**Hand-over after the visit to a university's robotics sailing club**

They teach control and seamanship with small boats. They want a 1.2 m autonomous sailboat with a rigid wing for a sail. It follows a route by itself, and a student ashore can take over by radio. They and their partner schools would take about ten a year.

What they need:

- Hull no longer than 1.2 m, as their event rules fix it.
- Not over 16 kg ready to sail without instruments, so that two students can launch it from a pontoon.
- 7 kg of instruments on top, changed between outings. These run on a nominal 12.8 V and talk over RS-485.
- Draft under 500 mm with the instruments aboard; their slipway is shallow.
- Full control in 20 knots of wind, and no damage in gusts of 28. It gets knocked flat now and then, must come upright alone, and must not lose its rig.
- They study balance. The rig must move fore and aft over at least 300 mm, in steps of 50 mm or less.
- The rig comes off at the waterside without tools, for the van.
- Six hours of sailing on one charge, leaving out what the instruments draw.
- Salt and fresh water, sun, and students who will plug in anything that fits.

Price: they can pay for a boat whose materials and bought parts come to about 2,000 euros.

Our side: we are a small boatbuilding and model shop. Two people do all the hand work, and ten boats a year won't pay for metal moulds. Please keep anything that has to be faired by hand to a minimum.

The club repairs its own boats with hand tools and a drill press, so it would like parts that it can unscrew and buy again.

## Design

## What the wind and the water ask

A rigid wing of 0.28 m² gives useful drive at this length. With a lift coefficient of 1.45, 20 knots (10.3 m/s) gives 0.5 × 1.2 × 10.3² × 0.28 × 1.45 = 26 N, and a 28-knot gust about 50 N. I place the gust load 400 mm up the wing, 456 mm above the deck. Lift acts about a fifth of the mean chord from the mast, or 63 mm, so turning the wing takes 26 × 0.063 = 1.6 N m in steady wind and 3.2 N m in the gust.

The second case is the knockdown. 9.3 kg of ballast about 0.44 m below the hull's centre of buoyancy rights the boat with 40 N m, less what the rig's weight takes.

## A wing that sails on either edge

A symmetric wing tacks easily, but stalls at a coefficient near 1.0. For the same force it needs about 0.41 m², with more weight aloft. I choose a section cambered to one side and symmetric fore and aft. On the other tack the other edge leads. The price is a long swing: 109 degrees to each side of athwartships.

The wing is 884 mm high, with a chord of 382 mm at the foot and 196 at the tip. It is routed from foam on both faces, so little fairing is left, and covered with 125 g/m² glass. A 16 × 12 mm aluminium tube reaches 760 mm up inside it.

## Fourteen places for one mast

A sliding track would need a slot of over 300 mm in the deck, open to the sea. I use a row of closed sockets instead: eleven at 38 mm pitch from station 124 to 504, measured aft of the stem, and three half steps among the aft ones. Each is a turned laminate tube with an acetal bush at the deck and a one-piece cup at the heel. The tube's neck is potted in the deck, so the plywood's edge stays sealed.

The mast stands on a 12 mm stainless pin, 11.85 mm where it runs in the deck's bush. The gust bends it at the deck with 50 × 456 = 22,800 N mm; over a section modulus of 163 mm³ that is 140 MPa. The full 40 N m of a knockdown would give 245 MPa, so the bar must be cold-drawn, with a yield of 310 MPa or more.

A ledge in each cup engages a neck in the pin. The pin passes it only with the wing's round face turned aft, outside the sailing range. Two pull pins in the disc meet a peg in a socket ahead of the mast; they are both the end stops and the lock. With the lines cast off, pulling one by its ring lets the rig turn round and lift out.

## Turning the wing from a fixed winch

A motor under the mast would have to move with it. I keep one winch at station 887 and lead two lines round blocks to a plywood disc on the mast, with a 200 mm groove. The drum's core is 32 mm, so the ratio is 201 / 33 = 6.1.

A hobby sail winch stalls at 2 N m. With 76 percent left after three blocks, the wing gets 2 × 6.1 × 0.76 = 9.3 N m; I rate it at 9 peak and 3 continuous. The price aim decides here: a sealed marine actuator would take a large share of the budget. There is no brake, so gear friction and motor current hold the wing.

## Hull, keel and skeleton

A finished female mould for each half means much fairing. Instead, a 0.5 mm ASA skin is formed over a plug, and 800 g/m² glass is laid into it by hand. The skin is mould and outer surface in one. Splitting the hull on its centre plane lets both halves leave their plugs sideways.

A bulb on a thin fin would put the weight lower, but needs a casting and a highly loaded joint. I form the keel with the hull, about 64 mm thick, and pour 1.33 litres of lead shot in epoxy into its foot. Steel shot would need about 1.9 litres and stand higher. A bonded plywood floor shuts the lead in.

The thin shell gets its stiffness from plywood: six frames, two webs in the keel, one in the bow, and strips along the deck edge. A king plank under the deck and a step plate 130 mm down take the mast's side loads. Notches and tenons locate the skeleton, which saves jigs. The deck is 3 mm plywood, glassed on both faces.

## Steering inside the length limit

A rudder hung on the transom would add length. A spade blade at station 1115 ends just inside the transom. It is sintered nylon, 250 mm deep. A wave that crosses it at 1.4 m/s pushes with about 26 N; 30 mm behind the stock, that is 0.8 N m. A standard waterproof servo gives 0.65 N m continuously and 1.8 peak through a one-to-one pushrod. The 8 mm stock sees 26 × 126 / 47.5 = 69 MPa at its lower bush.

## Power, leads and instruments

A four-cell lithium iron phosphate pack gives 12.8 V and 6 Ah, or 77 Wh. It hangs in the upper part of the keel, in a nylon tray. The electronics sit in a gasketed box under a bought 8 inch deck plate. The box's six sealed lead sockets have 2 to 7 contacts, no two alike, so a student can't swap plugs. Each side wall has a capped socket with 12.8 V and RS-485 for the instruments, which are strapped to the shelf on both sides of the box. The navigator and a watchdog share one board; if the navigator falls silent, the radio steers.

## Building and servicing it

The skeleton is built on the bench and bonded into the starboard half. The keel webs slide in from port, the port half closes over the seam tape, and the ballast is poured in three batches to limit heat. Winch, servo, switch and compass are fitted under the deck before it goes on. Battery and box enter by the hatch, the rudder from below, and the rig last.

## Check against the brief

- **Length:** met as drawn, 1200 mm of 1200, with nothing left for building tolerance, so the hull must be drawn that much shorter.
- **Mass, 16 kg:** missed. Ballast 9.3, rig 1.8, rudder 0.35 and the rest 6.9 make about 18.4 kg. The formed skin and the dense foam are part of it. To lose 2.4 kg before release, the shell, plywood and wing foam must get lighter, and the keel deeper within the 55 mm of draft still free, so that less lead rights the boat. How much each can give has to be worked out against stiffness and the 40 N m; the deeper keel costs room on the slipway. The model doesn't have these changes yet: it still has the heavier shell, plywood and wing foam, and the shallower keel.
- **Instruments, 7 kg:** the shelf is laid out for 70 N, their weight at rest; what it and the straps bear in a knockdown has to be worked out, and trim is to be tested. Only about 48 mm is free between the box's lid screws and the hatch ring, so tall packages go in with the box out.
- **Draft:** met by estimate. The hull displaces about 17.5 kg at 410 mm; the other 8 kg sink it some 35 mm, to about 445.
- **Wind:** to be tested. Steady wind needs 1.6 N m of 3; the gust's 3.2 uses the peak rating. The rudder's 0.8 N m is also above its continuous rating, so both rely on loads being short; how long they may last has to be worked out from the drives' heating.
- **Knockdown:** the rig is locked in; righting is to be tested. A wing driven hard into the water can bend the pin: that load must be worked out, and the pin thickened if it yields.
- **Rig position:** met, 380 mm in steps of 38 or less. For the eight forward steps the bow block must be unscrewed.
- **Rig off without tools:** met; the two lines are untied by hand and one ring is pulled.
- **Six hours:** to be tested; the pack allows 12.8 W on average.
- **Supply and bus:** met, with up to 0.75 A at each socket.
- **Route and radio:** board, compass and radio are drawn; the navigator's program isn't, and has to be written and tested with the take-over.
- **Salt water and sun:** seals to be tested, as are the exposed nylon in sun and the heat in the closed hull.
- **Cost:** not costed; the parts must be priced against the 2,000 euros before release. The hobby drives, bought deck plate, formed skins and self-locating plywood serve it.
- **Repair:** winch and servo unscrew from above, but both hang behind the main frame, the servo 215 mm aft of the hatch opening, and must be fished out through that frame. That stays open: the club has yet to say whether it will do, and if not, a second hatch is needed.

design.py (build123d, millimetres) builds the pieces and their assembly, and ends with product, the parts list, where each made piece names the folder of its shop programs. Its other words: bodies: what moves as one, the first standing still; joins: how the copies of a body hold; joints: a tree, each at 0 in the pose drawn; stops: copies that meet at the end of a range; loops: pins that close a linkage; couples: gears, screws, belts and cables; cables: drawn only; order: each copy with the way it comes from, and how far; show: about six seconds of the product at work; in_place: wound, tied or threaded where it sits; carries: the load of its use; yearly: how many are made in a year; spec: the ratings, loads, sizes and flows of such a product; turn: leaves its place by turning; drives: what moves each axis; tools: tool points with their payload; balances: it walks, flies, swims or balances. Part 1 of 4:

FILE: design.py
"""A 1.2 m robot sailboat with a cambered, double-ended wing."""

import functools
import math

from build123d import *


# Sizes are in the deck's frame: x aft of the stem head, y to starboard, z up from the top of the deck.

# ---- Hull
LOA, DEPTH = 1200, 600
DECK_SLOPE = 3  # the deck falls aft; the waterline is level, 410 above the keel's foot
AFLOAT = Location((0, 0, DEPTH), (0, DECK_SLOPE, 0))
DECK_CORE, DECK_SKIN = 3, 0.25  # plywood, with 200 g/m2 glass cloth in epoxy on each face
DECK_T = DECK_CORE + 2 * DECK_SKIN
SKIN = 0.5
LAMINATE, TRANSOM_T = 0.8, 2
GLUE = 0.1  # bond line
SHELL = SKIN + GLUE + LAMINATE
SEAM_OPEN = 0.04  # the epoxy in the seam holds each half so far out
LAP = 5  # the lines run so far past the centre plane, where each half is trimmed
# Level lines: height above the keel's foot, fore end, widest place, aft end, half breadth, sharpness of the entry
LINES = [
    (625, -22, 790, 1715, 178, 0.29),
    (560, 8, 790, 1715, 175, 0.29),
    (505, 34, 790, 1680, 172, 0.29),
    (462, 55, 780, 1560, 164, 0.29),
    (430, 70, 755, 1370, 150, 0.30),
    (406, 82, 720, 1195, 133, 0.31),
    (385, 93, 685, 1095, 111, 0.30),
    (365, 124, 650, 1012, 85, 0.28),
    (345, 190, 605, 940, 61, 0.22),
    (320, 262, 565, 888, 45, 0.13),
    (285, 314, 545, 864, 38, 0.05),
    (235, 354, 552, 856, 35, 0.01),
    (170, 397, 572, 856, 34, 0),
    (105, 440, 600, 856, 33, 0),
    (55, 473, 622, 856, 32, 0),
    (22, 494, 636, 856, 31, 0),
    (6, 506, 644, 856, 23, 0),
    (0.7, 511, 647, 856, 9, 0),
    (-0.4, 514, 649, 856, -4, 0),
]
BALLAST_Z = -473  # the top of its 1.33 litres
SEAM_W, SEAM_T = 30, 0.8  # the lap inside the centre seam, from the stem round the keel's foot to the transom

# ---- Structure under the deck
PLY = 6
FLOOR_Z = -130  # the ledge in the three middle frames
FRAME_RIM = 24
# Frames: forward face, lower edge, lower edge of the opening
FRAMES = [(98, -70, None), (292, -225, FLOOR_Z), (519, BALLAST_Z, FLOOR_Z), (836, -240, FLOOR_Z), (1050, -160, -130), (LOA - TRANSOM_T - PLY, -200, -100)]
# Holes under the openings: distance to each side, height and diameter
FLOOR_HOLES = [[], [(0, -178, 44), (48, -163, 30)], [(0, -200, 76), (72, -166, 44), (0, -296, 36), (0, -372, 30), (0, -438, 26)], [(0, -178, 56), (58, -161, 36)], [], []]
# Level webs tie the two sides of the shell together where it is flat: two in the keel, under the battery, and one in the bow
WEB_T, KEEL_WEBS, KEEL_WEB_FROM, WEB_HOLE_D = 3, (-341, -407), 470, 18
BOW_WEB_Z, BOW_WEB_RIM, BOW_WEB_TENON, BOW_WEB_TENON_Y = FRAMES[0][1], 14, 10, 84
MORTISE_H = 0.75 * PLY  # as narrow as the laser pierces; the web lies on its floor, and epoxy fills the rest
STRIP_W, STRIP_H, STRIP_FROM = 10, 12, FRAMES[0][0]
PLANK_W, PLANK_WIDE, PLANK_STEP = 44, 100, 470  # the king plank widens round the mast
HOOK_FROM = 26  # ahead of the bow frame it fills the bow, as a breasthook
PLATE_W, PLATE_FROM = 48, 110
SHELF_W, SHELF_WINDOW = 152, (152, 60)  # its width where it lies on the frames
LEAD_WINDOWS = [(547, 24, 70), (778, 36, 70)]  # station, length and width; for leads and bilge water
RAIL_H, RAIL_TENON, RAIL_TENONS, BAY_END_H = 30, 30, (560, 800), 35  # a payload bay of 2.6 litres lies on each side of the box
RAIL_Y = (SHELF_W - PLY) / 2
BAY_STRAPS, BAY_SLOTS = (615, 735), (84, 126)  # stations of the straps; each passes two slots so far from the centre line
BAY_DRAINS, BAY_DRAIN_W = [(566, 60), (675, 78), (788, 64)], 40  # station and length
RAIL_WINDOWS, RAIL_WINDOW, RAIL_SCALLOP_R = (555, 602, 712, 759, 806), (38, 14), 14
KEEL_FLOOR_TO, KEEL_TENON, POUR_D, POUR_HOLES = 780, 20, 30, (570, 640, 710)
PAD_W, PAD_H, PAD_TAP, PAD_DRILL = 14, 16, 11.5, 13
PLANK_Z = -DECK_T - PLY
FIXINGS = [(778, 118), (778, -118), (1178, 114), (1178, -114), (800, 33), (800, -33)]  # spare fixings, blanked off

# ---- Mast steps
MAST_X, STEP_PITCH = 504, 38
STEPS = [MAST_X - STEP_PITCH * k for k in range(11)] + [MAST_X - STEP_PITCH * (k + 0.5) for k in range(3)]  # the three half steps
TUBE_D, TUBE_BORE, TUBE_RAW, TUBE_EDGE = 18, 14, 13, 0.4
TUBE_NECK, NECK_EDGE = 16, 0.25  # the neck passes through the deck and lines its hole; the deck lies on the shoulder
POTTING = 0.5  # thickened epoxy round each neck seals the deck's core, and takes up the 0.4 of play in plank, frames and rudder tube
TUBE_GAP = 9  # the slot that joins the holes of close tubes
BUSH_L, BUSH_FLANGE_T = 15, 1
HEEL_Z = -150  # the floor of the cups
CUP_D, CUP_BORE, CUP_FLOOR, CUP_FLANGE_T, CUP_SPIGOT = 16, 11, 1.5, 2, 11  # one piece, with no hole in its wall; its flange stands on the step plate
CUP_SEAT, CUP_FLAT = FLOOR_Z - HEEL_Z, 7.2  # the flat clocks it in the plate
CUP_L, TUBE_Z = CUP_SEAT + CUP_FLANGE_T + CUP_SPIGOT, FLOOR_Z + CUP_FLANGE_T
TUBE_L, TUBE_SEATS = -TUBE_Z, (CUP_SPIGOT + 0.5, BUSH_L)  # for the cup's spigot, and for the bush
CUP_GROOVE, CUP_GROOVE_D = (9.5, 12.5), 14.6  # the sensor's bracket snaps in here
TONGUE_X, TONGUE_W, TONGUE_Y = 4.6, 3, -12  # and its tongue lies in a notch of the step plate
# Bayonet: a ledge inside each cup lies in the neck of the mast pin. The pin's flat passes it only with the wing's round face aft
LEDGE, LEDGE_X, LEDGE_CORNER, LEDGE_D = (9, 13), 3.3, 2.6, 10.8
NECK_D, NECK, HEAD_D, HEAD_FLAT = 5.8, (LEDGE[0] - 0.5, LEDGE[1] + 1), 9.6, 2.8
PIN_D, PIN_TOP = 12, 94  # cold-drawn bar, bonded in the mast
PLAY, WET_PLAY = 0.05, 0.15  # dry, and in the bearings that the sea reaches
PIN_L, HEEL_L = PIN_TOP - HEEL_Z, CUP_L + 3
MAGNET_D, MAGNET_T, MAGNET_POCKET = 4, 3, 3.3
# The wing's end stop stands in the step that lies one pitch ahead of the mast; for the foremost half step, one and a half
PEG_D, PEG_H, PEG_SHANK, PEG_WAIST, PEG_WAIST_H = 40, 19, 20, 24, 11
PEG_SOCKET_X = min(STEPS) - STEP_PITCH  # a blind socket under a grey plug takes it ahead of the foremost step
PEG_SOCKET_D, PEG_SOCKET_L, PEG_SOCKET_DEPTH, BLANK_SIZE = 20, 24, PEG_SHANK + 1, (14, 0.6, 8)
PEG_GROOVE, PEG_GROOVE_D, PEG_CORD = (-9, -7), 9.5, 1.5  # an O-ring keeps it in the bush while the rig is off
PEG_VENT = 4  # a hole down its middle lets out the water or air that the ring would shut in under it

# ---- Rig
WING_ANGLE = 20
MAST_D, MAST_BORE, MAST_IN_WING = 16, 12, 760
HUB_Z, HUB_D, HUB_FLANGE, HUB_FLANGE_T, HUB_H = 2, 28, 72, 10, 28
HUB_SOCKET, HUB_KEY, HUB_KEY_D, HUB_KEY_L = 16, 6, 3, 12  # its dowel lies along the chord, where the pin is least strained
MAST_Z = HUB_Z + HUB_H - HUB_SOCKET + 1
MAST_SEAT, MAST_DRILL = PIN_TOP - MAST_Z + 2, 12.1  # the foot is drilled for the pin and its bond line
HUB_SCREW_R = 30
HUB_SCREWS = [(HUB_SCREW_R * math.cos(math.radians(a)), HUB_SCREW_R * math.sin(math.radians(a))) for a in range(45, 360, 90)]
# Two pull pins pass through the disc behind the wing and meet the peg; the controller keeps 4 degrees short of it.
# They also lock the bayonet: to unrig, pull one by its ring, turn the round face aft and lift
STOP_R, STOP_ANGLES = 50, (45, 135)
STOP_PINS = [(STOP_R * math.cos(math.radians(a)), STOP_R * math.sin(math.radians(a))) for a in STOP_ANGLES]
PULL_D, PULL_GRIP, PULL_TIP, PULL_BALL, PULL_BALL_OUT = 6, 30, 7, 2.5, 0.55  # detent pin 6 x 30
PULL_SHOULDER, PULL_TAB, PULL_EYE, PULL_EYE_Z, PULL_RING, PULL_WIRE = (10, 2), (3.5, 10), 2.5, 7.25, 25, 1.5
GUIDE_D, GUIDE_COLLAR, GUIDE_BORE, GUIDE_L = 12, 16, 6.1, PULL_GRIP - 0.5  # the pins' guides are bonded in the disc
STOP_GAP = math.degrees(math.acos((STOP_R**2 + STEP_PITCH**2 - ((PEG_D + PULL_D) / 2) ** 2) / (2 * STOP_R * STEP_PITCH)))
WING_SWING = STOP_ANGLES[1] - STOP_GAP  # 109 to each side of athwartships
WING_ENDS = [WING_ANGLE - 90 - WING_SWING, WING_ANGLE - 90 + WING_SWING]
DISC_Z, DISC_D, GROOVE_D, CHEEK_T, CORE_T = HUB_Z + HUB_H, 214, 200, 4, 12
DISC_TOP = DISC_Z + 2 * CHEEK_T + CORE_T
DISC_SCREW_R = 87
DISC_SCREWS = [(DISC_SCREW_R * math.cos(math.radians(a)), DISC_SCREW_R * math.sin(math.radians(a))) for a in range(0, 360, 45)]
DISC_WINDOWS = [(20, 74, 28), (90, 54, 38), (160, 74, 28), (203, 70, 34), (247, 63, 42), (293, 63, 42), (337, 70, 34)]  # angle, radius and diameter; they lighten the core
CHEEK_ROUND = 2  # the lines climb to the groove over this edge of the lower cheek
ANCHOR_R, ANCHORS, ANCHOR_SLOT, ANCHOR_POCKET = 86, (75, 105), 4, 10  # where the lines are knotted
ANCHOR_HOLES = [(ANCHOR_R * math.cos(math.radians(a)), ANCHOR_R * math.sin(math.radians(a))) for a in ANCHORS]
DOWELS, DOWEL_D, DOWEL_L, DOWEL_HOLE = [(-55, 1), (55, 1)], 5, 20, 5.2  # turn the wing with the disc
RIB_T, CAP_T = 6, 3
WING_Z = DISC_TOP + RIB_T
MAST_L = WING_Z + MAST_IN_WING - MAST_Z
SPAN, FOOT_CHORD, TIP_CHORD, TAPER = 884, 382, 196, 0.15
WING_SKIN = 0.2  # 125 g/m2 glass cloth in epoxy, over the foam and the root rib
FOOT_CAMBER, TIP_CAMBER, FOOT_HOLLOW, TIP_HOLLOW, EDGE_T = 34, 22, 7, 6, 3
CHANNEL_W = MAST_D + 2 * GLUE
TAPE_W, TAPE_T, TAPE_GUM = 15, 0.25, 0.1
TAB_Z, TAB_H, TAB_W = 555, 60, 19
TIP_TAPE_W = 7

# ---- Winch and lines
WINCH_X, WINCH_SCREWS = 887, [(0, -17), (0, 17)]
WINCH_SIZE, WINCH_BOSS, WINCH_SHAFT, WINCH_TOP = (56, 74, 54), 12, 6, 12.5
WINCH_PAD_D, WINCH_PAD_FLANGE, WINCH_PAD_T = 46, 68, DECK_T + 1.5  # solid laminate, let into the deck under the drum
DRUM_Z, DRUM_D, DRUM_CORE, DRUM_FLANGE_T, DRUM_GROOVE = 4, 42, 32, 1.5, 4.5  # a groove takes the line's 3.7 turns in one layer
DRUM_H = 3 * DRUM_FLANGE_T + 2 * DRUM_GROOVE
DRUM_RECESS, DRUM_WEB, DRUM_ANCHOR = 24, 9, 18
DRIVE_PIN, DRIVE_PIN_L, DRIVE_SLOT = 2.5, 11, (15, 2.6, 3)
LINE_D, ELASTIC_D = 1, 2.5  # braided polyethylene, shock cord
WINCH_RATIO = (GROOVE_D + LINE_D) / (DRUM_CORE + LINE_D)
SHEAVE_D, SHEAVE_ROOT, SHEAVE_T, BLOCK_CHEEK, BLOCK_BAY, BLOCK_TAIL = 18, 14, 6.6, 1, 8, 18
BLOCK_H = BLOCK_BAY + BLOCK_CHEEK
SHEAVE_Z = BLOCK_H / 2
# Blocks: the sheave's axis and the way that the tail points
BLOCKS = {"port quarter": (890, -145, 135), "port waist": (584, -138, 90), "starboard waist": (584, 138, -90), "stern": (1146, 92, 180)}
SWING_BLOCK, SWING_LIFT = (890, 133, 90), 1
SLEEVE_D, SLEEVE_L = 8, 10  # the block swings on it
SWING_PIVOT = (SWING_BLOCK[0], SWING_BLOCK[1] + BLOCK_TAIL)
BLOCK_R = SHEAVE_D / 2 + 3.5
SWING_STOP = (SWING_BLOCK[0] - (BLOCK_R + SLEEVE_D / 2) * math.cos(math.radians(15)), SWING_BLOCK[1] - (BLOCK_R + SLEEVE_D / 2) * math.sin(math.radians(15)))  # takes the line's pull
# The bow block serves the six aft steps. For the eight forward ones it is unscrewed, and each line leads from its waist eye straight to the disc
BOW_BLOCK_X, BOW_TAIL = MAST_X - 8.5 * STEP_PITCH, STEP_PITCH
BOW_EYE_X = 45
EYES = {"port": (551, -134, 90), "starboard": (551, 134, 90), "elastic": (985, 38, 90)}
EYE_Z = 7

# ---- Steering
RUDDER_X, RUDDER_SWING, SERVO_X = 1115, 35, 975
STOCK_D, STOCK_TOP, STOCK_END, STOCK_EDGE = 8, 16, -312, 0.6
RUDDER_TUBE_D, RUDDER_TUBE_BORE, RUDDER_TUBE_TOP, RUDDER_TUBE_END = 14, 10, 3, -160
RUDDER_TUBE_BODY, RUDDER_BLOCK, RUDDER_BLOCK_Z = 16, (60, 50), -132  # the tube's shoulder stands on a block in the bilge
RUDDER_TUBE_L, RUDDER_TUBE_RAW, RUDDER_SEAT = RUDDER_TUBE_TOP - RUDDER_TUBE_END, 9, 9.5
BLADE_Z, BLADE_SPAN, BLADE_ROOT, BLADE_TIP, BLADE_THICK, BLADE_BALANCE = -162, 250, 106, 88, 0.12, 0.2
BLADE_RISE, BLADE_PINS, BLADE_PIN_D, BLADE_PIN_L = 11, (-200, -280), 3, 30  # the pins lie along the chord, where the stock is least strained
BLADE_SLOT = (4, BLADE_PIN_D + 2 * GLUE)  # the stock stands on its bore's floor; each pin has room along the stock, and turns the blade by the slot's flanks
ARM_Z, ARM_T, ARM_R, ARM_HOLES, ARM_HOLE_D = RUDDER_TUBE_TOP + BUSH_FLANGE_T, 3, 45, (35, 45, 55), 2.2
TILLER_HUB, TILLER_H, TILLER_END, TILLER_BOLT = 18, 11, 8, 6
BALL_H, LINK_L, LINK_THREAD, ROD_D = 5, 26, 12, 3
ROD_Z = ARM_Z + ARM_T + BALL_H / 2
ROD_L = RUDDER_X - SERVO_X - 2 * (LINK_L - LINK_THREAD + 2)
SERVO_CASE, SERVO_AXIS, SERVO_UP, SERVO_BOSS = (40.4, 20, 36.7), 10.1, 10, 13  # standard servo
SERVO_MID = SERVO_AXIS - SERVO_CASE[0] / 2
SERVO_EARS = [(SERVO_MID + x, y) for x in (-24.75, 24.75) for y in (-5, 5)]
SERVO_EAR_T, SPLINE_D, SPLINE_TOP = 2.5, 5.9, 15.4
SEAL_T, SEAL_SQUEEZE = 3, 0.75  # 40 Shore A
SERVO_Z = -DECK_T - SEAL_T + SEAL_SQUEEZE - SERVO_UP
BRACKET_T, BRACKET_POSTS = 8, [(x, y) for x in (-43, 23) for y in (-18, 18)]
BRACKET_SIZE, BRACKET_POST_D = (76, 46), 9
DOUBLER_T, DOUBLER_RIM = 3, 5  # under the deck; it takes the bracket's posts

# ---- Hatch: an 8 inch deck plate
HATCH_X, HATCH_D, HATCH_CUT, HATCH_THREAD, HATCH_CLEAR, HATCH_T, LID_D = 660, 260, 215, 206, 200, 5, 226
HATCH_SCREWS = [(HATCH_X + 120 * math.cos(math.radians(a)), 120 * math.sin(math.radians(a))) for a in range(30, 360, 60)]
BACKING_T, BACKING_PILOT = 9, 8.2
GRIP_R, GRIP_ANGLE, GRIP_SIZE, GRIP_DEPTH, GRIP_WALL = 60, 75, (50, 20), 14, 2.5  # two finger wells in the lid

# ---- Breather, in the shelter of the disc: it lets the hull's 55 litres of air cool and warm
VENT_AT, VENT_THREAD, VENT_L, VENT_HEAD, VENT_H, VENT_BORE, VENT_MEMBRANE = (495, 70), 12, 10, 17, 8, 7, 0.3

# ---- Electrics
SWITCH_AT, SWITCH_HOLE, ANTENNA_X, ANTENNA_H = (813, -10), 12, 1170, 124
BOX_SIZE, BOX_WALL, BOX_R, BOX_Z, LID_T = (140, 104, 54), 3, 7, FLOOR_Z + PLY, 3
BOX_POSTS = [(x * (BOX_SIZE[0] / 2 - BOX_R), y * (BOX_SIZE[1] / 2 - BOX_R)) for x in (-1, 1) for y in (-1, 1)]
GASKET_T, STOP_D, STOP_H = 3, 8, 2  # closed-cell foam, squeezed until the lid meets the stops
LID_Z = BOX_SIZE[2] + STOP_H
BOX_EARS, BOX_EAR_T = [(x, y) for x in (-35, 35) for y in (-59, 59)], 4
SOCKET_Z, SOCKET_D = 39, 13
SMA_D, COAX_PLUG_L = 6.35, 26  # SMA bulkhead jack, 1/4-36
# Sockets: wall (1 aft, -1 forward), place and contacts. No two have the same number, so each plug fits one socket only
PORTS = {"Supply": (1, -27, 2), "Winch": (1, 0, 3), "Servo": (1, 27, 4), "Sensor": (-1, -27, 5), "Wind": (-1, 0, 6), "Compass": (-1, 27, 7)}
CONTACT_R, COAX_AT = 2.5, (12.5, 15)  # the antenna's jack is low in the aft wall
BOARD_SIZE, BOARD_R, BOARD_AT, BOARD_Z = (104, 60, 1.6), 3, (0, -17), 9
BOARD_HOLES = [(x, y) for x in (-47, 47) for y in (-25, 25)]
BAY_SOCKET_X, BAY_CONTACTS = -2, 9  # a capped socket in each side wall faces a payload bay
HEADERS = {"battery": (42, -10), "converter": (42, 14), "winch": (24, 23), "servo": (12, 23), "radio": (-14, 23), "wind": (-32, 23), "compass": (-46, 8), "wing sensor": (-46, -10),
           "rudder converter": (-7, -9), "port bay": (-18, -24), "starboard bay": (-33, -24)}
CONVERTER_SIZE, CONVERTER_AT = (43, 33, 24), (28, 31.5)
RUDDER_CONVERTER_SIZE, RUDDER_CONVERTER_AT = (28, 18, 12), (-42, 27)
RECEIVER_SIZE, RECEIVER_AT = (40, 7, 22), (-30, 45)
FUSES_SIZE, FUSES_AT = (26, 20, 22), (-12, 28)
BATTERY_SIZE, STRAP_W, STRAP_T = (132, 34, 75), 20, 1.5
TRAY_Z, TRAY_WALL, TRAY_SIDE, TRAY_RIM, TRAY_LIP = -330, 2.5, 2, 10, 25  # the tray hangs from the shelf, and lifts out with the battery
TRAY_EAR, TRAY_SCREW, TRAY_WINDOW = 92, 85, (24, 110)
XT60_SIZE, XT60_NOSE, XT60_PITCH, XT60_AT = (16, 16, 8), 7.5, 7.2, (812, 6)  # the battery's plug, where it is also charged
FUSE_AT, COMPASS_AT = (800, -52), (330, 62)
SENSOR_D, SENSOR_T, SENSOR_WALL, SENSOR_ARM, SENSOR_BARB = 14, 4, 1.5, 5, 0.5  # it stays under the aftmost step; in the others the winch's potentiometer alone sets the wing
SENSOR_Z, SENSOR_LEAD = HEEL_Z - CUP_FLOOR, 220  # the way that its lead leaves
VANE_AT, VANE_THREAD = (1083, 15), 10  # capped socket for a wind vane on a stern post
CLIPS, CLIP_Y, CLIP_DROP = (935, 1015, 1105), 60, 6.5
CLIP_Z = -DECK_T - CLIP_DROP

# ---- Holes
M3_CLEAR, M4_CLEAR, M5_CLEAR, WOOD_PILOT = 3.4, 4.5, 5.5, 2.1
TAP_DRILL = {4: 3.3, 5: 4.2}
M3_SINK, M4_SINK, WOOD_SINK = 6.72, 8.96, 6
CROSS_M3 = 3.1  # a close hole for a bolt that carries torque

UP = (Align.CENTER, Align.CENTER, Align.MIN)
DOWN = (Align.CENTER, Align.CENTER, Align.MAX)


def half_section(points):
    """The face that a turned piece is revolved from: points are (radius, height)."""
    return Face(Wire.make_polygon([(r, 0, z) for r, z in points]))


def tube_profile(outside, bore, length):
    r, b, edge = outside / 2, bore / 2, TUBE_EDGE
    return [(b, length - edge), (b + edge, length), (r - edge, length), (r, length - edge), (r, edge), (r - edge, 0), (b + edge, 0), (b, edge)]


def closed(edges):
    """A face from edges in order, joined end to start by straight lines."""
    gaps = [Edge.make_line(a @ 1, b @ 0) for a, b in zip(edges, edges[1:] + edges[:1]) if (a @ 1 - b @ 0).length > 0.001]
    return Face(Wire(edges + gaps))


def ahead(x, y, angle, length):
    return x + length * math.cos(math.radians(angle)), y + length * math.sin(math.radians(angle))


BLOCK_SCREWS = [p for x, y, a in BLOCKS.values() for p in ((x, y), ahead(x, y, a, BLOCK_TAIL))]
BOW_BLOCK_SCREWS = [(BOW_BLOCK_X, 0), (BOW_BLOCK_X - BOW_TAIL, 0)]
PLANK_SCREWS = [*BOW_BLOCK_SCREWS, (BOW_EYE_X, 0)]
SQUARE_PADS = [*FIXINGS, *(eye[:2] for eye in EYES.values())]
SHELF_SCREWS = [*((HATCH_X + x, y) for x, y in BOX_EARS), (FUSE_AT[0] + 22, FUSE_AT[1]), (HATCH_X - TRAY_SCREW, 0), (HATCH_X + TRAY_SCREW, 0)]
SWING_POSTS = [SWING_PIVOT, SWING_STOP]


# ======== Hull
def faired(rows, v):
    """The row at v on a fair curve that the rows steer."""
    k = min(max(int(v), 0), len(rows) - 2)
    t = v - k
    before = rows[k - 1] if k else [2 * a - b for a, b in zip(rows[0], rows[1])]
    after = rows[k + 2] if k + 2 < len(rows) else [2 * a - b for a, b in zip(rows[-1], rows[-2])]
    weights = ((1 - t) ** 3 / 6, (3 * t**3 - 6 * t * t + 4) / 6, (-3 * t**3 + 3 * t * t + 3 * t + 1) / 6, t**3 / 6)
    return [sum(w * x for w, x in zip(weights, column)) for column in zip(before, rows[k], rows[k + 1], after)]


def hull_point(u, v):
    """The skin on level line v, from u = 0 at its fore end to 1 at its aft end."""
    z, fore, widest, aft, half, entry = faired(LINES, v)
    run = (8 * (widest - fore) / (aft - fore) - 1) / 3 - entry
    along = 3 * entry * u * (1 - u) ** 2 + 3 * run * u * u * (1 - u) + u**3
    return Vector(fore + (aft - fore) * along, 4 * (half + LAP) * u * (1 - u) - LAP, z)


def under_skin(u, v, depth):
    p, step = hull_point(u, v), 0.001
    return p - (hull_point(u + step, v) - p).cross(hull_point(u, v + step) - p).normalized() * depth


@functools.cache
def hull_body(depth):
    """The starboard half of the hull as a solid, that far under its skin, before it is trimmed."""
    last, sections = len(LINES) - 1, []
    for level in range(3 * last + 1):
        points = [under_skin(k / 14, level / 3, depth) for k in range(15)]
        if level in (0, 3 * last):
            points = [Vector(p.X, p.Y, points[7].Z) for p in points]
        a, b = points[0], points[-1]
        back = [b, Vector(b.X + 4 * LAP, -4 * LAP, b.Z), Vector(a.X - 4 * LAP, -4 * LAP, a.Z), a]
        sections.append(Wire([Edge.make_spline(points, parameters=list(range(15))), *(Edge.make_line(p, q) for p, q in zip(back, back[1:]))]))
    return Solid.make_loft(sections).transform_shape(Matrix(AFLOAT.inverse().wrapped.Transformation()))


def hull_cut(plane, corners, depth):
    """The hull's section within a window, on both sides of the centre plane, laid flat."""
    half = hull_body(depth).intersect(Face(Wire.make_polygon(corners))).faces()[0]
    side = half.edges().filter_by(GeomType.BSPLINE).sort_by(SortBy.LENGTH)[-1]
    count = int(side.length / 12) + 4
    points = [side @ (k / count) for k in range(count + 1)]
    flat = plane.to_local_coords(closed([Edge.make_spline(points), Edge.make_spline([(p.X, -p.Y, p.Z) for p in points[::-1]])]))
    return flat if flat.normal_at().Z > 0 else -flat


def station(x, top, bottom, depth=SHELL + GLUE / 2):
    return hull_cut(Plane.YZ.offset(x), [(x, 0, top), (x, 200, top), (x, 200, bottom), (x, 0, bottom)], depth)


def level_cut(z, fore, aft, depth=SHELL + GLUE):
    return hull_cut(Plane.XY.offset(z), [(fore, 0, z), (aft, 0, z), (aft, 200, z), (fore, 200, z)], depth)


@functools.cache
def hull_layer(outer, inner):
    """The starboard half of the hull between two depths under its skin."""
    with BuildPart() as layer:
        add(hull_body(outer))
        with Locations((-50, GLUE / 2, -DECK_T - GLUE)):
            Box(50 + LOA - TRANSOM_T - GLUE, 200, DEPTH, align=(Align.MIN, Align.MIN, Align.MAX), mode=Mode.INTERSECT)
        add(hull_body(inner), mode=Mode.SUBTRACT)
        with Locations((RUDDER_X, 0, 0)):
            Cylinder(RUDDER_TUBE_D / 2 + GLUE, 200, align=DOWN, mode=Mode.SUBTRACT)
    return layer.part


def make_hull_starboard():
    return hull_layer(0, SKIN)


def make_hull_port():
    with BuildPart() as hull:
        add(make_hull_starboard().mirror(Plane.XZ))
    return hull.part


def make_laminate_starboard():
    return hull_layer(SKIN + GLUE, SHELL)


def make_laminate_port():
    with BuildPart() as laminate:
        add(make_laminate_starboard().mirror(Plane.XZ))
    return laminate.part


def make_transom():
    with BuildPart() as transom:
        extrude(station(LOA - TRANSOM_T, -DECK_T, -200, 0), TRANSOM_T)
    return transom.part


def make_seam_tape():
    with BuildPart() as tape:
        add(hull_body(SHELL + GLUE))
        with Locations((0, 0, -DECK_T - STRIP_H)):
            Box(FRAMES[-1][0] - 1, SEAM_W / 2, DEPTH, align=(Align.MIN, Align.MIN, Align.MAX), mode=Mode.INTERSECT)
        add(hull_body(SHELL + GLUE + SEAM_T), mode=Mode.SUBTRACT)
        with Locations((RUDDER_X, 0, 0)):
            Cylinder(RUDDER_TUBE_D / 2 + 3 * GLUE, 200, align=DOWN, mode=Mode.SUBTRACT)
        mirror(about=Plane.XZ)
    return tape.part


def bilge(fore, aft, half, top):
    """What fills the hull between two stations, up to a height and so far from the centre line; it steps over the seam tape."""
    step, parts = SEAM_W / 2 + GLUE, []
    for depth, near, far in ((SHELL + SEAM_T + 2 * GLUE, 0, step), (SHELL + GLUE, step, half)):
        with BuildPart() as part:
            add(hull_body(depth))
            with Locations((fore, near, top)):
                Box(aft - fore, far - near, DEPTH, align=(Align.MIN, Align.MIN, Align.MAX), mode=Mode.INTERSECT)
        parts.append(part.part)
    with BuildPart() as filling:
        add(parts)
        mirror(about=Plane.XZ)
    return filling.part


def make_ballast():
    return bilge(0, LOA, 100, BALLAST_Z)


def make_rudder_block():
    long, wide = RUDDER_BLOCK
    with BuildPart() as block:
        add(bilge(RUDDER_X - long / 2, RUDDER_X + long / 2, wide / 2, RUDDER_BLOCK_Z))
        with Locations((RUDDER_X, 0, RUDDER_BLOCK_Z)):
            CounterSinkHole(RUDDER_TUBE_D / 2 + GLUE, RUDDER_TUBE_D / 2 + TUBE_EDGE, 40, 90)
    return block.part


# ======== Structure
def frame(k, bevelled=False):
    """A frame, flat: x across the boat, y up. Unless it is bevelled, it takes the hull's section at its narrower face."""
    x, bottom, sill = FRAMES[k]
    narrow = x if x < HATCH_X else x + PLY
    bay_end = k in (2, 3)  # these two close the payload bays
    strip_edge = station(narrow, -DECK_T - STRIP_H, -DECK_T - STRIP_H - 1).bounding_box().max.X - STRIP_W - 0.5
    with BuildPart() as plate:
        if bevelled:
            loft([station(x + z, -DECK_T, bottom, SHELL + GLUE).moved(Location((0, 0, z))) for z in (0, PLY)], ruled=True)
        else:
            extrude(station(narrow, -DECK_T, bottom), PLY)
        with BuildSketch() as cut_outs:
            if sill:
                add(station(narrow, -DECK_T - FRAME_RIM, sill + BAY_END_H * bay_end, FRAME_RIM))
                fillet(cut_outs.vertices(), 10)
            if bay_end:
                with Locations((0, sill)):
                    Rectangle(SHELF_W + 0.4, BAY_END_H + 1, align=(Align.CENTER, Align.MIN))
            for side, align in ((1, Align.MIN), (-1, Align.MAX)):
                with Locations((side * strip_edge, -DECK_T - STRIP_H)):
                    Rectangle(30, 30, align=(align, Align.MIN))
            if x < HATCH_X:
                with Locations((0, -DECK_T)):
                    Rectangle((PLANK_WIDE if x > PLANK_STEP else PLANK_W) + 0.4, 2 * PLY)
            if sill and x < HATCH_X:
                with Locations((0, sill)):
                    Rectangle(PLATE_W + 0.4, 2 * PLY)
            for y, height, d in FLOOR_HOLES[k]:
                with Locations(*{(-y, height), (y, height)}):
                    Circle(d / 2)
            if k == 0:
                with Locations((0, BOW_WEB_Z)):
                    Rectangle(BOW_WEB_TENON + 0.4, 2 * (WEB_T + GLUE))  # straddles the bow web's fore tenon
            if k == 1:
                with Locations(*[(side * BOW_WEB_TENON_Y, BOW_WEB_Z - GLUE) for side in (-1, 1)]):
                    Rectangle(BOW_WEB_TENON + 0.4, MORTISE_H, align=(Align.CENTER, Align.MIN))  # for its two aft tenons
            if HATCH_X < x < ANTENNA_X:
                with Locations((CLIP_Y, 0)):
                    SlotCenterToCenter(-2 * CLIP_Z, 10, rotation=90)  # open notch for the antenna's lead
            if bottom == BALLAST_Z:
                with Locations((0, bottom)):
                    Rectangle(KEEL_TENON + 0.4, 2 * PLY)  # straddles the keel floor's tenon
                with Locations(*[(0, z + WEB_T / 2) for z in KEEL_WEBS]):
                    Rectangle(SHELF_W / 2, WEB_T + 0.2, align=(Align.MAX, Align.CENTER))  # halving slots, open to port
        extrude(amount=PLY, mode=Mode.SUBTRACT)
    return plate.part


def make_bow_frame():
    return frame(0, bevelled=True)


def make_fore_frame():
    return frame(1)


def make_mast_frame():
    return frame(2)


def make_main_frame():
    return frame(3)


def make_aft_frame():
    return frame(4)


def make_transom_frame():
    return frame(5)


def keel_web(z):
    """It slides into the mast frame from port, halved with it. The ballast is poured through its large holes, and the bilge drains through all."""
    fore = FRAMES[2][0]
    with BuildPart() as web:
        with BuildSketch():
            add(level_cut(z, KEEL_WEB_FROM, KEEL_FLOOR_TO, SHELL + 2 * GLUE))
            with Locations((fore + PLY / 2, 0)):
                Rectangle(PLY + 0.2, SHELF_W / 2, align=(Align.CENTER, Align.MIN), mode=Mode.SUBTRACT)
            with Locations(*[(x, 0) for x in POUR_HOLES]):
                Circle(POUR_D / 2, mode=Mode.SUBTRACT)
            with Locations(*[(x + (POUR_HOLES[1] - POUR_HOLES[0]) / 2, 0) for x in POUR_HOLES], ((KEEL_WEB_FROM + fore) / 2, 0)):
                Circle(WEB_HOLE_D / 2, mode=Mode.SUBTRACT)
        extrude(amount=WEB_T)
    return web.part


def make_upper_keel_web():
    return keel_web(KEEL_WEBS[0])


def make_lower_keel_web():
    return keel_web(KEEL_WEBS[1])


def make_bow_web():
    """Tenoned into the first two frames; a strut crosses it at each step tube."""
    fore, aft = FRAMES[0][0] + PLY, FRAMES[1][0]
    tubes, strut = sorted(x for x in STEPS if x < aft), 10
    with BuildPart() as web:
        with BuildSketch():
            add(level_cut(BOW_WEB_Z, fore, aft, SHELL + 2 * GLUE))
            with Locations((fore, 0), (aft, -BOW_WEB_TENON_Y), (aft, BOW_WEB_TENON_Y)):
                Rectangle(2 * PLY, BOW_WEB_TENON)
            with BuildSketch(mode=Mode.SUBTRACT) as windows:
                for near, far in zip(tubes, tubes[1:]):
                    add(level_cut(BOW_WEB_Z, near + strut / 2, far - strut / 2, SHELL + BOW_WEB_RIM))
                Rectangle(2 * LOA, TUBE_D + strut, mode=Mode.SUBTRACT)
                fillet(windows.vertices(), 3)
            with Locations(*[(x, 0) for x in tubes]):
                Circle(TUBE_D / 2 + POTTING, mode=Mode.SUBTRACT)
        extrude(amount=WEB_T)
    return web.part


def make_edge_strip():
    outline = level_cut(-DECK_T - STRIP_H, STRIP_FROM, LOA - TRANSOM_T)
    outer = outline.edges().filter_by(GeomType.BSPLINE).sort_by(Axis.Y)[-1]
    with BuildPart() as strip:
        extrude(closed([outer, outer.translate((0, -STRIP_W, 0)).reversed()]), STRIP_H, dir=(0, 0, 1))
    return strip.part


def make_king_plank():
    fore, aft, close = FRAMES[0][0], FRAMES[2][0] + PLY, MAST_X - 3 * STEP_PITCH
    with BuildPart() as plank:
        with BuildSketch() as face:
            add(level_cut(PLANK_Z, HOOK_FROM, fore))
            with Locations((fore, 0)):
                Rectangle(aft - fore, PLANK_W, align=(Align.MIN, Align.CENTER))
            with Locations((PLANK_STEP, 0)):
                Rectangle(aft - PLANK_STEP, PLANK_WIDE, align=(Align.MIN, Align.CENTER))
            fillet(face.vertices().filter_by_position(Axis.X, PLANK_STEP - 1, PLANK_STEP + 1), 6)
            with Locations(*[(x, 0) for x in STEPS]):
                Circle(TUBE_D / 2 + GLUE, mode=Mode.SUBTRACT)
            with Locations((PEG_SOCKET_X, 0)):
                Circle(TUBE_NECK / 2 + GLUE, mode=Mode.SUBTRACT)
            with Locations(((close + MAST_X) / 2, 0)):
                Rectangle(MAST_X - close, TUBE_GAP, mode=Mode.SUBTRACT)
        extrude(amount=PLY)
        with Locations(*PLANK_SCREWS):
            Hole(M4_CLEAR / 2)
    return plank.part


def make_step_plate():
    aft = FRAMES[2][0] + PLY
    with BuildPart() as plate:
        with BuildSketch():
            add(level_cut(FLOOR_Z - PLY, PLATE_FROM, aft, SHELL + GLUE + SEAM_T))
            Rectangle(2 * LOA, PLATE_W, mode=Mode.INTERSECT)
            with BuildSketch(mode=Mode.SUBTRACT):
                with Locations(*[(x, 0) for x in STEPS]):
                    Circle(CUP_D / 2 + GLUE)
                with Locations(*[(x + CUP_FLAT + GLUE, 0) for x in STEPS]):
                    Rectangle(2, CUP_D, align=(Align.MIN, Align.CENTER), mode=Mode.SUBTRACT)  # for the cups' flats
            with Locations((MAST_X + TONGUE_X, TONGUE_Y / 2)):
                Rectangle(TONGUE_W + 2 * GLUE, -TONGUE_Y, mode=Mode.SUBTRACT)  # clocks the sensor's bracket
        extrude(amount=PLY)
    return plate.part


def make_shelf():
    fore, aft = FRAMES[2][0], FRAMES[3][0] + PLY
    with BuildPart() as shelf:
        with BuildSketch():
            add(level_cut(FLOOR_Z, fore + PLY, aft - PLY))
            with Locations(((fore + aft) / 2, 0)):
                Rectangle(aft - fore, SHELF_W)
            with Locations((HATCH_X, 0)):
                RectangleRounded(*SHELF_WINDOW, 8, mode=Mode.SUBTRACT)  # the battery's tray hangs here
            for x, long, wide in LEAD_WINDOWS:
                with Locations((x, 0)):
                    RectangleRounded(long, wide, 10, mode=Mode.SUBTRACT)
            with Locations(*SHELF_SCREWS):
                Circle(M4_CLEAR / 2, mode=Mode.SUBTRACT)
            for side in (-1, 1):
                with Locations(*[(x, side * RAIL_Y) for x in RAIL_TENONS]):
                    Rectangle(RAIL_TENON + 0.2, PLY + 0.2, mode=Mode.SUBTRACT)
                with Locations(*[(x, side * y) for x in BAY_STRAPS for y in BAY_SLOTS]):
                    RectangleRounded(STRAP_W + 2, STRAP_T + 4, 1, mode=Mode.SUBTRACT)
                for x, long in BAY_DRAINS:
                    with Locations((x, side * sum(BAY_SLOTS) / 2)):
                        SlotOverall(long, BAY_DRAIN_W, mode=Mode.SUBTRACT)
        extrude(amount=PLY)
    return shelf.part


def make_bay_rail():
    """Flat: x along the boat, y up from the shelf."""
    fore, aft = FRAMES[2][0] + PLY, FRAMES[3][0]
    with BuildPart() as rail:
        with BuildSketch() as face:
            with Locations((fore, 0)):
                Rectangle(aft - fore, RAIL_H, align=Align.MIN)
            fillet(face.vertices().group_by(Axis.Y)[-1], 5)
            with Locations(*[(x, 0) for x in RAIL_TENONS]):
                Rectangle(RAIL_TENON, 2 * PLY)
            with Locations(*[(x, RAIL_H / 2) for x in RAIL_WINDOWS]):
                SlotOverall(*RAIL_WINDOW, mode=Mode.SUBTRACT)
            with Locations((HATCH_X + BAY_SOCKET_X, SOCKET_Z)):
                Circle(RAIL_SCALLOP_R, mode=Mode.SUBTRACT)  # a payload's plug passes here
        extrude(amount=PLY / 2, both=True)
    return rail.part


def make_keel_floor():
    """Bonded to both sides of the keel, it shuts the ballast in."""
    fore = FRAMES[2][0]
    with BuildPart() as floor:
        with BuildSketch():
            add(level_cut(BALLAST_Z, fore + PLY, KEEL_FLOOR_TO, SHELL + 2 * GLUE))
            with Locations((fore, 0)):
                Rectangle(2 * PLY, KEEL_TENON, align=(Align.MIN, Align.CENTER))
            with Locations(*[(x, 0) for x in POUR_HOLES]):
                Circle(POUR_D / 2, mode=Mode.SUBTRACT)
        extrude(amount=PLY)
    return floor.part


# Round holes in the deck by diameter: places
DECK_HOLES = {
    TUBE_NECK + 2 * POTTING: [(x, 0) for x in (*STEPS, PEG_SOCKET_X)],
    RUDDER_TUBE_D + 2 * GLUE: [(RUDDER_X, 0)],
    SERVO_BOSS + 0.4: [(SERVO_X, 0)],
    SWITCH_HOLE + 0.4: [SWITCH_AT, VENT_AT],
    VANE_THREAD + 0.2: [VANE_AT],
    6.5: [(ANTENNA_X, 0)],
    M5_CLEAR: SWING_POSTS,
    M4_CLEAR: [*BLOCK_SCREWS, *PLANK_SCREWS, *SQUARE_PADS],
    M3_CLEAR: [*HATCH_SCREWS, *((SERVO_X + x, y) for x, y in BRACKET_POSTS)],
}
DECK_OPENINGS = {HATCH_CUT: [(HATCH_X, 0)], WINCH_PAD_D + 2 * GLUE: [(WINCH_X, 0)]}


def deck_layer(thickness):
    with BuildPart() as layer:
        with BuildSketch():
            add(level_cut(-DECK_T, -50, LOA, 0))
            for d, places in {**DECK_OPENINGS, **DECK_HOLES}.items():
                with Locations(*places):
                    Circle(d / 2, mode=Mode.SUBTRACT)
        extrude(amount=-thickness)
    return layer.part


def make_deck():
    return deck_layer(DECK_CORE)


def make_deck_skin():
    return deck_layer(DECK_SKIN)


WINCH_PAD_OUTSIDE = [(WINCH_PAD_D / 2 - 0.3, 0), (WINCH_PAD_D / 2, -0.3), (WINCH_PAD_D / 2, -DECK_T), (WINCH_PAD_FLANGE / 2, -DECK_T), (WINCH_PAD_FLANGE / 2, -WINCH_PAD_T)]


def make_winch_pad():
    with BuildPart() as disc:
        revolve(half_section([(0, 0), *WINCH_PAD_OUTSIDE, (0, -WINCH_PAD_T)]), Axis.Z)
        Hole(WINCH_BOSS / 2 + GLUE)
        with Locations(*WINCH_SCREWS):
            CounterSinkHole(M3_CLEAR / 2, M3_SINK / 2, counter_sink_angle=90)
    return disc.part


def make_servo_doubler():
    with BuildPart() as plate:
        with BuildSketch():
            with Locations((SERVO_MID, 0)):
                RectangleRounded(*(size + 2 * DOUBLER_RIM for size in BRACKET_SIZE), 8)
            with Locations((SERVO_MID, 0)):
                Rectangle(SERVO_CASE[0] + 2, SERVO_CASE[1] + 2, mode=Mode.SUBTRACT)
            with Locations(*BRACKET_POSTS):
                Circle(BRACKET_POST_D / 2 + 0.2, mode=Mode.SUBTRACT)
        extrude(amount=DOUBLER_T)
    return plate.part


def make_hatch_backing():
    with BuildPart() as ring:
        with BuildSketch():
            Circle(HATCH_D / 2)
            Circle(HATCH_CUT / 2, mode=Mode.SUBTRACT)
        extrude(amount=-BACKING_T)
        with Locations(*[(x - HATCH_X, y) for x, y in HATCH_SCREWS]):
            Hole(WOOD_PILOT / 2, BACKING_PILOT)
    return ring.part


def pad(d, holes):
    with BuildPart() as block:
        with Locations((holes[-1] / 2, 0)):
            Box(holes[-1] + PAD_W, PAD_W, PAD_H, align=DOWN)
        with Locations(*[(x, 0) for x in holes]):
            Hole(TAP_DRILL[d] / 2, PAD_DRILL)
            Hole(d / 2, PAD_TAP)  # thread
    return block.part


def make_square_pad():
    return pad(4, [0])


def make_block_pad():
    return pad(4, [0, BLOCK_TAIL])


def make_pivot_pad():
    return pad(5, [0])


# ======== Mast step
def seated_bore(seat, raw, depths, length):
    """The bore of a tube between the seats at its lower and upper end, upward."""
    return [(seat / 2, depths[0]), (raw / 2, depths[0]), (raw / 2, length - depths[1]), (seat / 2, length - depths[1])]


NECK_TOP = [(TUBE_NECK / 2 - NECK_EDGE, 0), (TUBE_NECK / 2, -NECK_EDGE)]
TUBE_TOP = [*NECK_TOP, (TUBE_NECK / 2, -DECK_T), (TUBE_D / 2, -DECK_T)]


def make_step_tube():
    top = [(TUBE_BORE / 2, -NECK_EDGE), (TUBE_BORE / 2 + NECK_EDGE, 0), *TUBE_TOP]
    foot = tube_profile(TUBE_D, TUBE_BORE, TUBE_L)[4:]
    with BuildPart() as tube:
        revolve(half_section([*((r, TUBE_L + z) for r, z in top), *foot, *seated_bore(TUBE_BORE, TUBE_RAW, TUBE_SEATS, TUBE_L)]), Axis.Z)
    return tube.part


def make_potting():
    """It fills the deck's hole round a neck, and is drawn as cured"""
    return washer(TUBE_NECK + 2 * POTTING - GLUE, TUBE_NECK + GLUE, DECK_T)

def make_mast_bush():
    r, b = TUBE_BORE / 2, PIN_D / 2
    with BuildPart() as bush:
        revolve(half_section([(b, -BUSH_L), (r - 0.3, -BUSH_L), (r, 0.8 - BUSH_L), (r, 0), (b + 0.3, 0), (b, -0.3)]), Axis.Z)
    return bush.part


CUP_R, CUP_SHOULDER = (TUBE_BORE - GLUE) / 2, CUP_SEAT + CUP_FLANGE_T
CUP_UPPER = [(CUP_R - 0.4, CUP_L), (CUP_R, CUP_L - 0.8), (CUP_R, CUP_SHOULDER), (TUBE_D / 2, CUP_SHOULDER)]
CUP_LOWER = [(CUP_D / 2 - 0.8, -CUP_FLOOR), (CUP_D / 2, 0.8 - CUP_FLOOR), (CUP_D / 2, CUP_SEAT), (TUBE_D / 2, CUP_SEAT)]
CUP_INSIDE = [(CUP_BORE / 2 + 0.5, CUP_L), (CUP_BORE / 2, CUP_L - 0.5), (CUP_BORE / 2, LEDGE[1])]


def ring_groove(d, low, high):
    return half_section([(d / 2, low), (d, low), (d, high), (d / 2, high)])


def ledge_opening():
    """The pin's head passes through here."""
    with BuildSketch() as opening:
        Circle(LEDGE_D / 2)
        with Locations((LEDGE_X, 0)):
            Rectangle(CUP_D, CUP_D, align=(Align.MIN, Align.CENTER), mode=Mode.SUBTRACT)
        fillet(opening.vertices(), LEDGE_CORNER)
    return opening.sketch


def make_heel_cup():
    opening = ledge_opening()
    with BuildPart() as cup:
        revolve(half_section([*CUP_UPPER, *CUP_LOWER[::-1], (0, -CUP_FLOOR), (0, LEDGE[1]), *CUP_INSIDE[::-1]]), Axis.Z)
        revolve(ring_groove(CUP_GROOVE_D, *CUP_GROOVE), Axis.Z, mode=Mode.SUBTRACT)
        Cylinder(CUP_BORE / 2, LEDGE[0], align=UP, mode=Mode.SUBTRACT)  # the head turns in here
        extrude(opening, CUP_L, dir=(0, 0, 1), mode=Mode.SUBTRACT)
        with Locations((CUP_FLAT, 0, CUP_SEAT)):
            Box(CUP_D, CUP_D, CUP_L, align=(Align.MIN, Align.CENTER, Align.MAX), mode=Mode.SUBTRACT)
    return cup.part


PIN_R, HEEL_R = (PIN_D - WET_PLAY) / 2, (CUP_BORE - WET_PLAY) / 2
PIN_HEEL = [(HEAD_D / 2 - 0.5, 0), (HEAD_D / 2, 0.5), (HEAD_D / 2, NECK[1]), (HEEL_R, NECK[1] + 1), (HEEL_R, HEEL_L - 2)]
PIN_KEY, KEY_END, KEY_POINT = HUB_Z + HUB_KEY - HEEL_Z, HUB_D / 2 - HUB_KEY_L, 0.9


def make_mast_pin():
    with BuildPart() as pin:
        revolve(half_section([(0, 0), *PIN_HEEL, (PIN_R, HEEL_L), (PIN_R, PIN_L - 1), (PIN_R - 1, PIN_L), (0, PIN_L)]), Axis.Z)
        revolve(ring_groove(NECK_D, *NECK), Axis.Z, mode=Mode.SUBTRACT)
        with Locations((0, -HEAD_FLAT, 0)):
            Box(PIN_D, PIN_D, NECK[0], align=(Align.CENTER, Align.MAX, Align.MIN), mode=Mode.SUBTRACT)  # passes the cup's ledge
        Cylinder(MAGNET_D / 2 + PLAY, MAGNET_POCKET, align=UP, mode=Mode.SUBTRACT)
        with Locations(Plane.YZ * Location((0, PIN_KEY, KEY_END))):
            Cylinder(HUB_KEY_D / 2 + PLAY, PIN_D, align=UP, mode=Mode.SUBTRACT)  # blind, so the hub goes on one way round
            Cone(0, HUB_KEY_D / 2 + PLAY, KEY_POINT, align=DOWN, mode=Mode.SUBTRACT)
    return pin.part


PEG_OUTSIDE = [(PIN_R - 1, -PEG_SHANK), (PIN_R, 1 - PEG_SHANK), (PIN_R, 0), (PEG_WAIST / 2, 0), (PEG_WAIST / 2, PEG_WAIST_H), (PEG_D / 2, PEG_WAIST_H), (PEG_D / 2, PEG_H)]


def make_stop_peg():
    with BuildPart() as peg:
        revolve(half_section([(0, -PEG_SHANK), *PEG_OUTSIDE, (0, PEG_H)]), Axis.Z)
        revolve(ring_groove(PEG_GROOVE_D, *PEG_GROOVE), Axis.Z, mode=Mode.SUBTRACT)
        Hole(PEG_VENT / 2)
    return peg.part


PEG_SOCKET_OUTSIDE = [*NECK_TOP, (TUBE_NECK / 2, PLANK_Z), (PEG_SOCKET_D / 2, PLANK_Z), (PEG_SOCKET_D / 2, -PEG_SOCKET_L)]
PEG_SOCKET_INSIDE = [(PIN_D / 2 + 0.5, 0), (PIN_D / 2, -0.5), (PIN_D / 2, -PEG_SOCKET_DEPTH)]


def make_peg_socket():
    with BuildPart() as socket:
        revolve(half_section([*PEG_SOCKET_OUTSIDE, (0, -PEG_SOCKET_L), (0, -PEG_SOCKET_DEPTH), *PEG_SOCKET_INSIDE[::-1]]), Axis.Z)
    return socket.part


def make_socket_blank():
    """Soft, and drawn free: 0.3 larger than its hole."""
    (head, thick, deep), r = BLANK_SIZE, PIN_D / 2 + 0.15
    with BuildPart() as blank:
        revolve(half_section([(0, thick), (head / 2, thick), (head / 2, 0), (r, 0), (r, 1 - deep), (r - 0.6, -deep), (r - 1.5, -deep), (r - 1.5, -1), (0, -1)]), Axis.Z)
    return blank.part


def make_sensor_bracket():
    """Pushed up on the cup of the aftmost step; it comes off when its two arms are spread. The cup's underside is z = 0."""
    r, low, barb = CUP_D / 2 + 0.15, -SENSOR_T - SENSOR_WALL, CUP_FLOOR + CUP_GROOVE[0]
    out, tip, pocket = r + SENSOR_WALL, CUP_D / 2 - SENSOR_BARB, SENSOR_D / 2 + 0.15
    catch = [(r, barb + 2.2), (tip, barb + 1.1), (tip, barb + GLUE), (r, barb + GLUE)]
    with BuildPart() as bracket:
        revolve(half_section([(0, low), (out - 1, low), (out, low + 1), (out, barb + 2.2), *catch, (r, 0), (pocket, 0), (pocket, -SENSOR_T), (0, -SENSOR_T)]), Axis.Z)
        with Locations(*[(side * (SENSOR_ARM / 2 + out / 2), 0, 2.5) for side in (-1, 1)]):
            Box(out, 2 * out, CUP_L, align=UP, mode=Mode.SUBTRACT)  # leaves two arms
        with Locations((TONGUE_X, TONGUE_Y + 0.3, low + 1)):
            Box(TONGUE_W - 0.2, 5, -low - 1, align=(Align.CENTER, Align.MIN, Align.MIN))
            Box(TONGUE_W - 0.2, 3.4, CUP_FLOOR + CUP_SEAT - PLY / 2 - low - 1, align=(Align.CENTER, Align.MIN, Align.MIN))  # tongue for the step plate's notch
        with Locations(Location((0, 0, -SENSOR_T), (0, 0, SENSOR_LEAD))):
            Box(2 * out, SENSOR_T + 0.5, SENSOR_T + 3, align=(Align.MIN, Align.CENTER, Align.MIN), mode=Mode.SUBTRACT)  # notch for the lead
    return bracket.part


# ======== Rig
def make_mast():
    with BuildPart() as mast:
        Cylinder(MAST_D / 2, MAST_L, align=UP)
        chamfer(mast.edges().group_by(Axis.Z)[0], TUBE_EDGE)
        Hole(MAST_BORE / 2)
        with Locations(Plane.XY.rotated((180, 0, 0))):
            CounterSinkHole(MAST_DRILL / 2, PIN_D / 2 + 0.5, MAST_SEAT, 90)
    return mast.part


HUB_OUTSIDE = [(HUB_D / 2 - 0.5, 0), (HUB_D / 2, 0.5), (HUB_D / 2, HUB_H - HUB_FLANGE_T), (HUB_FLANGE / 2 - 0.5, HUB_H - HUB_FLANGE_T), (HUB_FLANGE / 2, HUB_H - HUB_FLANGE_T + 0.5), (HUB_FLANGE / 2, HUB_H)]
HUB_INSIDE = [(CHANNEL_W / 2 + 0.5, HUB_H), (CHANNEL_W / 2, HUB_H - 0.5), (CHANNEL_W / 2, HUB_H - HUB_SOCKET), (PIN_D / 2, HUB_H - HUB_SOCKET)]


def make_hub():
    with BuildPart() as hub:
        revolve(half_section([*HUB_OUTSIDE, *HUB_INSIDE, (PIN_D / 2, 0.5), (PIN_D / 2 + 0.5, 0)]), Axis.Z)
        with Locations(Plane.YZ * Location((0, HUB_KEY, 0))):
            Cylinder(HUB_KEY_D / 2 + PLAY, HUB_D, align=UP, mode=Mode.SUBTRACT)
        with Locations(*HUB_SCREWS):
            Hole(2)  # M4
    return hub.part


def disc_layer(d, thickness, holes):
    with BuildPart() as layer:
        with BuildSketch():
            Circle(d / 2)
            for size, places in {CHANNEL_W: [(0, 0)], **holes}.items():
                with Locations(*places):
                    Circle(size / 2, mode=Mode.SUBTRACT)
        extrude(amount=-thickness)
    return layer.part


BOTTOM_HOLES = {M4_CLEAR: HUB_SCREWS, GUIDE_D + 2 * GLUE: STOP_PINS}
CORE_HOLES = {**BOTTOM_HOLES, WOOD_PILOT: DISC_SCREWS, DOWEL_HOLE: DOWELS}
TOP_HOLES = {**BOTTOM_HOLES, M3_CLEAR: DISC_SCREWS, WOOD_PILOT: ANCHOR_HOLES, DOWEL_HOLE: DOWELS}


def make_disc_top():
    with BuildPart() as cheek:
        add(disc_layer(DISC_D, CHEEK_T, TOP_HOLES))
        with Locations(*HUB_SCREWS):
            CounterSinkHole(M4_CLEAR / 2, M4_SINK / 2, counter_sink_angle=90)
        with Locations(*DISC_SCREWS):
            CounterSinkHole(M3_CLEAR / 2, WOOD_SINK / 2, counter_sink_angle=90)
    return cheek.part


def make_disc_core():
    with BuildPart() as core:
        add(disc_layer(GROOVE_D, CORE_T, CORE_HOLES))
        with BuildSketch():
            for angle, place in zip(ANCHORS, ANCHOR_HOLES):
                with Locations(Location(place, angle)):
                    Circle(ANCHOR_POCKET / 2)
                    Rectangle(30, ANCHOR_SLOT, align=(Align.MIN, Align.CENTER))
            for angle, radius, d in DISC_WINDOWS:
                with Locations(ahead(0, 0, angle, radius)):
                    Circle(d / 2)
        extrude(amount=-CORE_T, mode=Mode.SUBTRACT)
    return core.part


def make_disc_bottom():
    with BuildPart() as cheek:
        add(disc_layer(DISC_D, CHEEK_T, BOTTOM_HOLES))
        fillet(cheek.faces().sort_by(Axis.Z)[-1].outer_wire().edges(), CHEEK_ROUND)
    return cheek.part


GUIDE_OUTSIDE = [(GUIDE_D / 2 - 0.5, 0), (GUIDE_D / 2, -0.5), (GUIDE_D / 2, DISC_Z - DISC_TOP), (GUIDE_COLLAR / 2, DISC_Z - DISC_TOP), (GUIDE_COLLAR / 2, -GUIDE_L)]
GUIDE_MOUTH = GUIDE_BORE + 1.4  # it presses the pin's ball in


def make_pin_guide():
    """Its top, flush with the disc's, is z = 0; its collar lies under the disc."""
    with BuildPart() as guide:
        revolve(half_section([(0, 0), *GUIDE_OUTSIDE, (0, -GUIDE_L)]), Axis.Z)
        CounterSinkHole(GUIDE_BORE / 2, GUIDE_MOUTH / 2, counter_sink_angle=90)
    return guide.part


def make_stop_pin():
    """The underside of its shoulder is z = 0; a sprung ball under the guide keeps it in."""
    (shoulder, thick), (tab, high) = PULL_SHOULDER, PULL_TAB
    with BuildPart() as pin:
        Cylinder(PULL_D / 2, high, align=UP)
        Box(tab, PULL_D, high, align=UP, mode=Mode.INTERSECT)
        with Locations((0, 0, PULL_EYE_Z)):
            Cylinder(PULL_EYE / 2, PULL_D, rotation=(0, 90, 0), mode=Mode.SUBTRACT)
        Cylinder(shoulder / 2, thick, align=UP)
        Cylinder(PULL_D / 2, PULL_GRIP + PULL_TIP, align=DOWN)
        chamfer(pin.edges().sort_by(Axis.Z)[0], 0.15 * PULL_D)
        with Locations((0, PULL_D / 2 + PULL_BALL_OUT - PULL_BALL / 2, -PULL_GRIP - PULL_BALL / 2)):
            Sphere(PULL_BALL / 2)
    return pin.part


def make_stop_pin_ring():
    with BuildPart() as ring:
        with Locations((0, 0, PULL_EYE_Z + (PULL_RING - PULL_WIRE) / 2)):
            Torus((PULL_RING - PULL_WIRE) / 2, PULL_WIRE / 2, rotation=(90, 0, 0))
    return ring.part


def wing_row(z):
    """Half chord, camber of the round face and depth of the hollow back, z above the foot."""
    f = z / SPAN
    half = (FOOT_CHORD - (FOOT_CHORD - TIP_CHORD) * (TAPER * f + (1 - TAPER) * f * f)) / 2
    return half, FOOT_CAMBER + (TIP_CAMBER - FOOT_CAMBER) * f, FOOT_HOLLOW + (TIP_HOLLOW - FOOT_HOLLOW) * f


def wing_y(x, z, side):
    """The round face (side -1) or the back (side 1): circular arcs, with the mast midway between them."""
    half, camber, hollow = wing_row(z)
    rise = hollow if side > 0 else camber
    radius = (half**2 + rise**2) / (2 * rise)
    return (camber + hollow + side * EDGE_T) / 2 - rise + radius - math.sqrt(radius**2 - x * x)


def wing_arc(start, end, z, side, lift=0):
    return Edge.make_three_point_arc(*((x, wing_y(x, z, side) + side * lift, z) for x in (start, (start + end) / 2, end)))


def wing_section(z):
    half = wing_row(z)[0]
    return closed([wing_arc(-half, half, z, -1), wing_arc(half, -half, z, 1)])


def make_wing():
    r, end = CHANNEL_W / 2, MAST_IN_WING + 1
    with BuildPart() as wing:
        loft([wing_section(SPAN * k / 10) for k in range(11)])
        with BuildSketch(Plane.XZ):
            with Locations((0, end / 2 - r)):
                SlotCenterToCenter(end + 2 * r, CHANNEL_W, rotation=90)
        extrude(amount=-FOOT_CAMBER, mode=Mode.SUBTRACT)  # the mast's channel, routed from the back
        with BuildSketch(Plane.XZ) as floor:
            with Locations((0, end / 2 - r)):
                SlotCenterToCenter(end + 2 * r, CHANNEL_W, rotation=90)
            split(bisect_by=Plane.YZ)
        revolve(floor.sketch, Axis.Z, 180 * -1, mode=Mode.SUBTRACT)
    return wing.part


def filler_height(z):
    return wing_y(0, z, 1) - CHANNEL_W / 2


def make_channel_strip():
    """Closes the mast's channel flush with the wing's back; it lies along x."""
    end = MAST_IN_WING + 1
    with BuildPart() as strip:
        with BuildSketch():
            Rectangle(end, MAST_D, align=(Align.MIN, Align.CENTER))
            with Locations((end, 0)):
                Circle(MAST_D / 2)
        extrude(amount=filler_height(0) + 1)
        split(bisect_by=Plane((0, 0, filler_height(0)), z_dir=(filler_height(0) - filler_height(end), 0, end)), keep=Keep.BOTTOM)
    return strip.part


def make_root_rib():
    with BuildPart() as rib:
        extrude(wing_section(0), RIB_T, dir=(0, 0, 1))
        Hole(CHANNEL_W / 2)
        with Locations(*DOWELS):
            Hole(DOWEL_HOLE / 2)
    return rib.part


def make_tip_cap():
    with BuildPart() as cap:
        extrude(wing_section(SPAN).moved(Location((0, 0, -SPAN))), CAP_T, dir=(0, 0, 1))
    return cap.part


def wing_skin(side):
    """The skin of the round face (side -1), which turns over both edges, or of the back (side 1)."""
    sections, out = [], GLUE + WING_SKIN
    for z in (-RIB_T + (SPAN + RIB_T) * k / 10 for k in range(11)):
        half = wing_row(z)[0]
        edges = [wing_arc(-half, half, z, 1, out), wing_arc(half, -half, z, 1, GLUE)]
        if side < 0:
            rim = lambda end, a, b: Edge.make_line(*((end * (half + x), wing_y(half, z, 1), z) for x in (a, b)))
            edges = [wing_arc(-half - out, half + out, z, -1, out), rim(1, out, GLUE), wing_arc(half + GLUE, -half - GLUE, z, -1, GLUE), rim(-1, GLUE, out)]
        sections.append(closed(edges))
    with BuildPart() as skin:
        loft(sections)
    return skin.part
